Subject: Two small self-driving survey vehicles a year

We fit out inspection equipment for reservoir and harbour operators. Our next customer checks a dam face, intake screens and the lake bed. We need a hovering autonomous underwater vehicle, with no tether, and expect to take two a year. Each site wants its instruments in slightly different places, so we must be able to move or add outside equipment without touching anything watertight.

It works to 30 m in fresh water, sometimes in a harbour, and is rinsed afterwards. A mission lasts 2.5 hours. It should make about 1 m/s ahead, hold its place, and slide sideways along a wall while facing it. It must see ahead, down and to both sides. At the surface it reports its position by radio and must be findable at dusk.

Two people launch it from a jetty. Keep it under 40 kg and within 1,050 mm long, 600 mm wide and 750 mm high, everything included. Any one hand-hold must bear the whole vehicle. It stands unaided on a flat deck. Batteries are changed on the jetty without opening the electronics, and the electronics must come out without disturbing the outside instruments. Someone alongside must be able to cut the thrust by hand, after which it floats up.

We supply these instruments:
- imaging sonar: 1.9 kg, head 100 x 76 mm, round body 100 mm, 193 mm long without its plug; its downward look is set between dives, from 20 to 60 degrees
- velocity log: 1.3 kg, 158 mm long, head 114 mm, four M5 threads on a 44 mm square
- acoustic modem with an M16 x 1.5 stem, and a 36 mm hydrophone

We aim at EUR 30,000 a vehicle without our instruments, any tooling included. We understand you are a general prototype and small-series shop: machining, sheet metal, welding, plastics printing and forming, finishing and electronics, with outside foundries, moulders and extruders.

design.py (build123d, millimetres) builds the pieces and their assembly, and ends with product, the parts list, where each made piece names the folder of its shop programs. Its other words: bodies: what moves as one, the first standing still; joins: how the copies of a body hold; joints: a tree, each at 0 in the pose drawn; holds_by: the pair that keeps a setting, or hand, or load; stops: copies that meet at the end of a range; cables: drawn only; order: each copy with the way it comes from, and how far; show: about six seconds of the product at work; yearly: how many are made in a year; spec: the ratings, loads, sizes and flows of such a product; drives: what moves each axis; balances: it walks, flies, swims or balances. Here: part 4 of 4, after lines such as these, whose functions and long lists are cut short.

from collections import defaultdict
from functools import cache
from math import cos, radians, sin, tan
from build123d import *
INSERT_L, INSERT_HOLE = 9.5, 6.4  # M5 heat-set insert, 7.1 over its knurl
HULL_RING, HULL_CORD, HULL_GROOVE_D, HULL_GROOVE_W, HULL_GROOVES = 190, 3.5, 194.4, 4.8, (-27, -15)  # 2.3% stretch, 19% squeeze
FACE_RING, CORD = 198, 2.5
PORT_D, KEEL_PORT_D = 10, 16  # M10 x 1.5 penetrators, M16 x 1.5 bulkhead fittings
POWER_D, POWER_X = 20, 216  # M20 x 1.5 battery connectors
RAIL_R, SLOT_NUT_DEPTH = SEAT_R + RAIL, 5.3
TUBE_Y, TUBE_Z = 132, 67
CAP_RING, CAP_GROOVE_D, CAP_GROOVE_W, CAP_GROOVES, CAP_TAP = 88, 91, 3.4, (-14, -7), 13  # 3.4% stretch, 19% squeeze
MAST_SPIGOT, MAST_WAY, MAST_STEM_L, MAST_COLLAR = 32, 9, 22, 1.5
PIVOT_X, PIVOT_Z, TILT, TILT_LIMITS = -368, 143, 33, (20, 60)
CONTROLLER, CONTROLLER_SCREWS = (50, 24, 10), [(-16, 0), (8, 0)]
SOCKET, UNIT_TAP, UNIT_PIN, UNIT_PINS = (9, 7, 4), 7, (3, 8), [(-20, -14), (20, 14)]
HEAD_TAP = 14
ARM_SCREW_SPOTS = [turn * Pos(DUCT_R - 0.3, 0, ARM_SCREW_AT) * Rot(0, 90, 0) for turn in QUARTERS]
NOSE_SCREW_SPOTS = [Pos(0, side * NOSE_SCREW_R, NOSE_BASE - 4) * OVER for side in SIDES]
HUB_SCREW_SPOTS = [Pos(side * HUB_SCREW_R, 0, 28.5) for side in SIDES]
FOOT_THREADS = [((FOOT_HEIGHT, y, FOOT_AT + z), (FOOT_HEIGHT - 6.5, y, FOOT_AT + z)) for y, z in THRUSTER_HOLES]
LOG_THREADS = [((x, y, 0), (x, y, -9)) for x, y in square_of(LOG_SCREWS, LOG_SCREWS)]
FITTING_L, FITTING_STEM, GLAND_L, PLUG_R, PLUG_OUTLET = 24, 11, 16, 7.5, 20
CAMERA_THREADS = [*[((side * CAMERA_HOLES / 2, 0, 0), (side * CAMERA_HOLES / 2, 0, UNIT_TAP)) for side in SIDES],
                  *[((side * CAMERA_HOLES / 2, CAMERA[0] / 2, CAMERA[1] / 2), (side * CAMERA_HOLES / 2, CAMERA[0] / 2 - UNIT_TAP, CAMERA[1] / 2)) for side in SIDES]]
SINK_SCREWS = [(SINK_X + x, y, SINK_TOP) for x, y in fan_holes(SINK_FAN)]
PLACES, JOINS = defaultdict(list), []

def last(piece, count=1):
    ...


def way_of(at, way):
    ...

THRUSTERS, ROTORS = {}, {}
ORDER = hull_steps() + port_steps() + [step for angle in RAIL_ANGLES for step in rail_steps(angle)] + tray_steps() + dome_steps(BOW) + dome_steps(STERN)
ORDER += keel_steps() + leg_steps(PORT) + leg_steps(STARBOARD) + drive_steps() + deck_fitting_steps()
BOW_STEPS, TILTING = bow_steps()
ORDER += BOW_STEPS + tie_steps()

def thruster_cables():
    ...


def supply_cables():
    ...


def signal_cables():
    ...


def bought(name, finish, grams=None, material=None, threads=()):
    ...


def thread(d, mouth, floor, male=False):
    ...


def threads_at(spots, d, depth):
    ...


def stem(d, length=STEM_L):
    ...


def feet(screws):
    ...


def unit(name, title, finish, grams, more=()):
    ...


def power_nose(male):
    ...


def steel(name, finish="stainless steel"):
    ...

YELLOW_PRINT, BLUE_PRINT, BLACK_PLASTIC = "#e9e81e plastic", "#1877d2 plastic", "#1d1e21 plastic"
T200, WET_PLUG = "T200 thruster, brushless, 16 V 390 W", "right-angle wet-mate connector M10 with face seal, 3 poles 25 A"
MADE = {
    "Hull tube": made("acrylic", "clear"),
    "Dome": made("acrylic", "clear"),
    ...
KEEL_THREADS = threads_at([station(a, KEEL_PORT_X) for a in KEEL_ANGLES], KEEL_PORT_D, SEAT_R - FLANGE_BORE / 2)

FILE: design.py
PLANNED_THREADS = {"Mast foot": [thread(KEEL_PORT_D, (0, 0, -MAST_COLLAR), (0, 0, -MAST_STEM_L), True)], "Hull flange": KEEL_THREADS, "Stern flange": KEEL_THREADS}
BOUGHT = {
    "Thruster duct": bought(T200, BLACK_PLASTIC, 110, "PC", [thread(3, *ends) for ends in FOOT_THREADS]),
    "Thruster base": bought(T200, BLACK_PLASTIC, 35, "PC", threads_at([at * Pos(0, 0, -5.7) for at in ARM_SCREW_SPOTS], 3, 4.3) + threads_at([at * Pos(0, 0, -4) for at in NOSE_SCREW_SPOTS], 3, 9)),
    "Thruster nose": bought(T200, BLACK_PLASTIC, 20, "PC"),
    "Thruster stator": bought(T200, "copper", 48),
    "Thruster bearing": bought(T200, "#d8d2b0 plastic", 0.2, "acetal (POM)"),
    "Thruster rotor": bought(T200, "stainless steel", 65, "stainless steel 316", threads_at([at * Pos(0, 0, -2.5) for at in HUB_SCREW_SPOTS], 3, 4)),
    "Thruster collar": bought(T200, "stainless steel", 3, "stainless steel 316"),
    **{name: bought(T200, "#6fa8e8 plastic", 18, "PC") for name in ("Propeller right", "Propeller left")},
    **{name: bought(T200, "stainless steel", material="stainless steel 316") for name in ("Duct screw", "Nose screw", "Hub screw")},
    "Sonar": bought("imaging sonar, 900 kHz, 130 degrees, 12 V 20 W", "#26282d plastic", 1900),
    "Velocity log": bought("Doppler velocity log, 1 MHz, 12 V 4 W", BLACK_PLASTIC, 1300, threads=[thread(5, *ends) for ends in LOG_THREADS]),
    "Modem transducer": bought("acoustic modem transducer, 18 to 34 kHz", BLACK_PLASTIC, 350, threads=stem(KEEL_PORT_D)),
    "Hydrophone": bought("hydrophone with preamplifier", "#2c2d30 plastic", 130),
    "GPS antenna": bought("potted marine GPS antenna, M6 stud", BLACK_PLASTIC, 80, threads=stem(6, HEAD_TAP - 2)),
    "Beacon": bought("LED beacon 12 V 2 W", "white plastic", 15),
    "Radio aerial": bought("868 MHz whip aerial", BLACK_PLASTIC, 12),
    "Wi-Fi aerial": bought("2.4 GHz strip aerial, self-adhesive", "#14201a plastic", 4),
    "Mast potting": bought("epoxy potting compound", BLACK_PLASTIC, 9),
    "Depth sensor": bought("depth sensor, 0 to 5 bar, M16 x 1.5", "stainless steel", 60, threads=stem(KEEL_PORT_D)),
    "Sonar connector": bought("wet-mate connector M16, 8 poles, with locking sleeve", "#1c2a70 plastic", 70, threads=stem(KEEL_PORT_D)),
    "Thruster socket": bought(WET_PLUG, "stainless steel", 22, threads=stem(PORT_D)),
    "Thruster plug": bought(WET_PLUG, "#2a8cc8 plastic", 6),
    "Power connector": bought("wet-mate bulkhead socket M20 x 1.5 with face seal, 2 poles 100 A and 2 signal poles", "stainless steel", 95, threads=stem(POWER_D) + power_nose(True)),
    "Power plug": bought("wet-mate plug, straight, with locking sleeve, 2 poles 100 A and 2 signal poles", BLACK_PLASTIC, 45, threads=power_nose(False)),
    "Power elbow": bought("wet-mate plug, right-angle, with locking sleeve, 2 poles 100 A and 2 signal poles", "#55575a plastic", 45, threads=power_nose(False)),
    "Battery plug": bought("keyed plug, 2 poles 110 A, anti-spark", "#e0a020 plastic", 18, "PA6"),
    "Phase plug": bought("keyed plug, 3 poles 30 A", "#e0a020 plastic", 5, "PA6"),
    "Aerial connector": bought("wet-mate coaxial connector M10 with face seal", "stainless steel", 26, threads=stem(PORT_D)),
    "Spare connector": bought("wet-mate connector M10 with face seal, 8 poles, with sealing cap", "stainless steel", 30, threads=stem(PORT_D)),
    "Penetrator": bought("potted cable penetrator M10 with face seal", "stainless steel", 20, threads=stem(PORT_D)),
    "Vent plug": bought("vent and vacuum test plug M10 with face seal", "stainless steel", 16, threads=stem(PORT_D, FITTING_STEM)),
    "Relief valve": bought("pressure relief valve M10 with face seal, opens outward at 0.5 bar", "stainless steel", 22, threads=stem(PORT_D, FITTING_STEM)),
    "Handle": bought("arch handle, polyamide, 140 mm centres", "#2b2c30 plastic", 110, "PA6-GF30"),
    "Battery pack": bought("lithium-polymer pack 14.8 V 16 Ah 10C with protection board, thermistor, 50 A fuse and keyed plug", "#27408c plastic", 1290),
    "Pack junction": bought("parallel block, 100 A terminals and two keyed 60 A sockets", "#e0a020 plastic", 40),
    "Pack strap": bought("hook-and-loop strap, 20 mm", "black fabric", 5, "fabric"),
    "Trim weight": bought("lead trim weight", "grey paint", 240),
    "Trim disc": bought("lead disc weight 40 x 7, coated", "#2b2c30 paint", 97),
    "Trim stud": steel("ROD M5x50", "blackened steel"),
    "Trim nut": steel("DIN466 M5", "blackened steel"),
    "Ballast": bought("lead trim bar 75 x 24 x 12, coated", "grey paint", 244),
    "Speed controller": bought("brushless speed controller in a case, 7 to 26 V 30 A, with a keyed 3-pole socket", "#1f5fb4 plastic", 26, threads=feet(CONTROLLER_SCREWS)),
    "Camera": bought("board camera in a case, 12 V 2 W", BLACK_PLASTIC, 45, threads=[thread(3, *ends) for ends in CAMERA_THREADS]),
    "Fan": bought("fan 30 x 8, 5 V 0.6 W", BLACK_PLASTIC, 6),
    "Computer fan": bought("fan 40 x 10, 5 V 0.9 W", BLACK_PLASTIC, 14),
    "Leak probe": bought("leak probe", "#2f78c8 plastic", 1),
    "Reed switch": bought("reed switch, normally open, 1 A", BLACK_PLASTIC, 4),
    "Network switch": unit("Network switch", "Ethernet switch with power out, 12 V 5 W", "#2a2c30 plastic", 90),
    "Modem electronics": unit("Modem electronics", "acoustic modem electronics, 12 V 8 W", "#30343c plastic", 220),
    "GPS receiver": unit("GPS receiver", "USB GPS receiver, 5 V 0.5 W", "#1877d2 plastic", 15),
    "Computer": unit("Computer", "pico-ITX computer with heat sink, 12 V 25 W", "#24402c plastic", 260, threads_at([Pos(at) for at in SINK_SCREWS], 3, UNIT_TAP)),
    "Graphics computer": unit("Graphics computer", "graphics computer with heat sink, 5 V 10 W", "#22262a plastic", 140),
    "Radio modem": unit("Radio modem", "868 MHz radio modem, 5 V 1 W", "#b0202a plastic", 25),
    "Wi-Fi unit": unit("Wi-Fi unit", "USB Wi-Fi access point with aerial socket, 5 V 1.5 W", "white plastic", 12),
    "Attitude unit": unit("Attitude unit", "attitude and heading unit, 5 V 0.5 W", "#e06a1c plastic", 55),
    "Gyro": unit("Gyro", "single-axis fibre-optic gyro, 5 V 3 W", "aluminium", 300),
    "Converter": unit("Converter", "DC-DC converter, 14.8 V to 12 V 8 A and 5 V 4 A, fused", "#2a2c30 plastic", 90),
    "Bus block": unit("Bus block", "two-pole fuse block, 150 A, with six 30 A blade fuses", "#2a2c30 plastic", 190),
    "Contactor": unit("Contactor", "contactor 150 A, coil 12 V 2 W", BLACK_PLASTIC, 120),
    "Combiner": unit("Combiner", "dual ideal-diode battery combiner, 2 x 100 A, with a current sensor on each input and a 15 A fused outlet", "aluminium", 140),
    # The hull's and the caps' rings are drawn stretched, as they sit in their grooves.
    "Hull O-ring": bought(f"O-ring {HULL_RING} x {HULL_CORD}, NBR 70", "black rubber", material="rubber NBR"),
    "Dome O-ring": bought("ORING 198x2.5", "black rubber", material="rubber NBR"),
    "Cap O-ring": bought(f"O-ring {CAP_RING} x {CORD}, NBR 70", "black rubber", material="rubber NBR"),
    "Port O-ring": bought("ORING 16x2", "black rubber", material="rubber NBR"),
    **{name: bought("cable tie 3.6 x 150", BLACK_PLASTIC, material="PA6") for name in ("Cable tie", "Aerial lead tie")},
    "Grommet": bought("open grommet, 6 mm for a 9.5 mm hole", "black rubber", material="rubber EPDM"),
    "Slot nut": bought("T-slot nut M5, slot 6", "stainless steel", 2.5, "stainless steel 316", [thread(5, (0, 0, -0.8), (0, 0, -SLOT_NUT_DEPTH))]),
    "Insert": bought("heat-set insert M5 x 9.5, for a 6.4 hole", "brass", 1.3, "brass C360", [thread(5, (0, 0, 0), (0, 0, -INSERT_L))]),
    "Clinch nut": {"bought": "CLINCH M3"},
    "Bulkhead nut": {"bought": "CLINCH M4"},
    "Glide": bought("nylon spacer 16 x 3.2 x 5.5", "white plastic", material="PA6"),
    "Tray pin": steel("ISO2338 4x12"),
    "Unit pin": steel("ISO2338 3x8"),
    "Standoff": {"bought": "STANDOFF M3x10"},
    "Magnet": {"bought": "MAGNET 15x6"},  # potted in epoxy against the water, as is the keeper
    "Keeper": bought("ISO2338 6x12", "stainless steel", material="stainless steel 420"),

    # Wet screws and fittings go into the aluminium with a PTFE barrier paste, which keeps the water out of the bare threads; the seal faces are anodised.
    # Screws without a lock nut have a nylon patch.
    "Rail screw": steel("ISO4762 M5x25"),
    "Dome screw": steel("ISO4762 M4x16"),
    "Bulkhead screw": steel("ISO4762 M4x12"),
    "Sled screw": steel("ISO4762 M4x12"),
    "Stern cap screw": steel("ISO4762 M5x16"),
    "Bow cap screw": steel("ISO4762 M5x25"),
    "Clamp screw": steel("ISO4762 M5x30"),
    "Leg bolt": steel("ISO4762 M5x45"),
    "Thruster screw": steel("ISO4762 M3x12"),
    "Handle screw": steel("ISO4762 M5x20"),
    "Clamp bolt": steel("ISO4762 M4x25"),
    "Fin bolt": steel("ISO4762 M4x20"),
    "Cradle bolt": steel("ISO4762 M4x40"),
    "Tilt screw": steel("ISO4762 M5x20"),
    "Bracket screw": steel("ISO7380 M5x12"),
    "Tray screw": steel("ISO7380 M3x8"),
    "Boom screw": steel("ISO7380 M3x12"),
    "Fan screw": steel("ISO7380 M3x16"),
    "Board screw": steel("ISO7380 M3x8"),
    "Leg nut": steel("ISO7040 M5"),
    "Clamp nut": steel("ISO10511 M4"),
    "Washer": steel("ISO7089 M5"),
    "Wave washer": steel("DIN137 M5"),
}

product = {
    "name": "Autonomous underwater vehicle",
    "yearly": 2,
    "pieces": {**{name: {"folder": name.lower().replace(" ", "_"), **piece, **({"threads": PLANNED_THREADS[name]} if name in PLANNED_THREADS else {})} for name, piece in MADE.items()}, **BOUGHT},
    "bodies": {"hull": ["Stern flange-1"], "sonar": TILTING, **{f"{name} rotor": copies for name, copies in ROTORS.items()}},
    "joins": JOINS,
    "joints": [*({"name": name, "type": "hinge", "on": "hull", "moves": f"{name} rotor", "at": list(axis.position), "axis": way_of(axis, (0, 0, 1))} for name, axis in THRUSTERS.items()),
               {"name": "sonar tilt", "type": "hinge", "on": "hull", "moves": "sonar", "at": [PIVOT_X, TUBE_Y, PIVOT_Z], "axis": [0, -1, 0],
                "range": [limit - TILT for limit in TILT_LIMITS], "holds_by": [*last("Washer"), "Sonar arm-1"]}],
    "stops": [{"joint": "sonar tilt", "at": limit - TILT, "between": ["Tilt screw-3", "Sonar arm-1"]} for limit in TILT_LIMITS],
    "drives": [{"joint": name, "by": [f"Thruster stator-{n + 1}", f"Thruster rotor-{n + 1}"], "rated": 0.5, "peak": 0.6, "speed": 21000, "brake": False} for n, name in enumerate(THRUSTERS)],
    "balances": True,  # it swims; buoyancy above the centre of mass keeps it upright, and on land it stands on four feet
    # Battery rail, 14.8 V: two packs in each tube, 50 A fuse each; pack junction, white 100 A cable (2 x 10 mm2) to the stern flange, keyed plug, ideal-diode combiner. Its two plugs are the main switch.
    # Thruster rail, 14.8 V: combiner, contactor, bus block (25 mm2); a 30 A fuse and a 30 A controller for each thruster, three phases through a keyed plug and its wet-mate connector.
    # Six thrusters at their 24 A peak and the converter's 9 A are 153 A: 77 A a tube, 38 A a pack. If one tube drops out, its current sensor shows it and the computer halves the thrust.
    # The converter has its own two leads (2.5 mm2), from the combiner's 15 A fuse and back to its minus stud, so that computers and radios stay on when the contactor drops.
    # 12 V 8 A from the converter: computer, modem electronics, control board, and the switch, which feeds sonar, velocity log, the four cameras and the spare connector on their data cables.
    # 5 V 4 A from the converter: graphics computer. 5 V USB from the computer: attitude unit, gyro, GPS receiver, radio modem, Wi-Fi unit; both fans hang on its header.
    # Heat: one fan blows on the computer's sink, the other stirs the hull's air over the wet flanges. In water of 20 C the air reaches about 40 C and the sink 65 C.
    # The modem electronics feed the hydrophone's preamplifier on its lead. The mast's two aerials have a coaxial lead each, to the radio modem and the Wi-Fi unit.
    # Control board: six pulse leads to the controllers, beacon, depth sensor, leak probes (those in the tubes on the power cables' signal poles), and the combiner's monitor lead: battery volts and each tube's current.
    # Its leads can't be swapped between jobs: supply JST VH, reed Micro-Fit, coil JST XH, beacon JST PH and leak probes JST ZH, two poles each; pulses, depth and monitor JST XH with 3, 4 and 5.
    # On a leak, or under 14 V at rest, the mission ends and the side thrusters drive the vehicle up; the contactor stays in.
    # Stop: the key's magnet closes the reed switch, which lies in series with the contactor's coil; the board opens it too, on a lost heartbeat or under 12 V.
    # The motors have no brakes and no encoders: the controllers sense back-EMF.
    "cables": thruster_cables() + supply_cables() + signal_cables(),
    "order": ORDER,
    "show": [{"move": {"sonar tilt": TILT_LIMITS[0] - TILT}, "seconds": 0.8},
             {"move": {"side port": -1080, "side starboard": 1080}, "seconds": 1.2, "steady": True},
             {"move": {"bow port": -1440, "bow starboard": 1440, "stern port": 1440, "stern starboard": -1440, "side port": -1440, "side starboard": 1440}, "seconds": 1.8, "steady": True},
             {"move": {"bow port": -360, "bow starboard": 2520, "stern port": 360, "stern starboard": -2520}, "seconds": 1.2, "steady": True},
             {"move": {"sonar tilt": TILT_LIMITS[1] - TILT}, "seconds": 0.8},
             {"move": {"sonar tilt": 0}, "light": True, "seconds": 0.6}],
    "spec": {"grams": 35000, "volts": 14.8, "watts": 300, "run_hours": 2.5, "ip": 68,  # watts: the mean of a mission
             "loads": [{"on": "Handle-1", "newtons": 370, "way": [0, 0, 1]},  # lifted by the top handle
                       {"on": "Handle-2", "newtons": 370, "way": [0, -1, 0]},  # hauled in by a side handle
                       {"on": "Thruster duct-1", "newtons": 50, "way": way_of(THRUSTERS["bow port"], (0, 0, -1))}]},  # full thrust
}
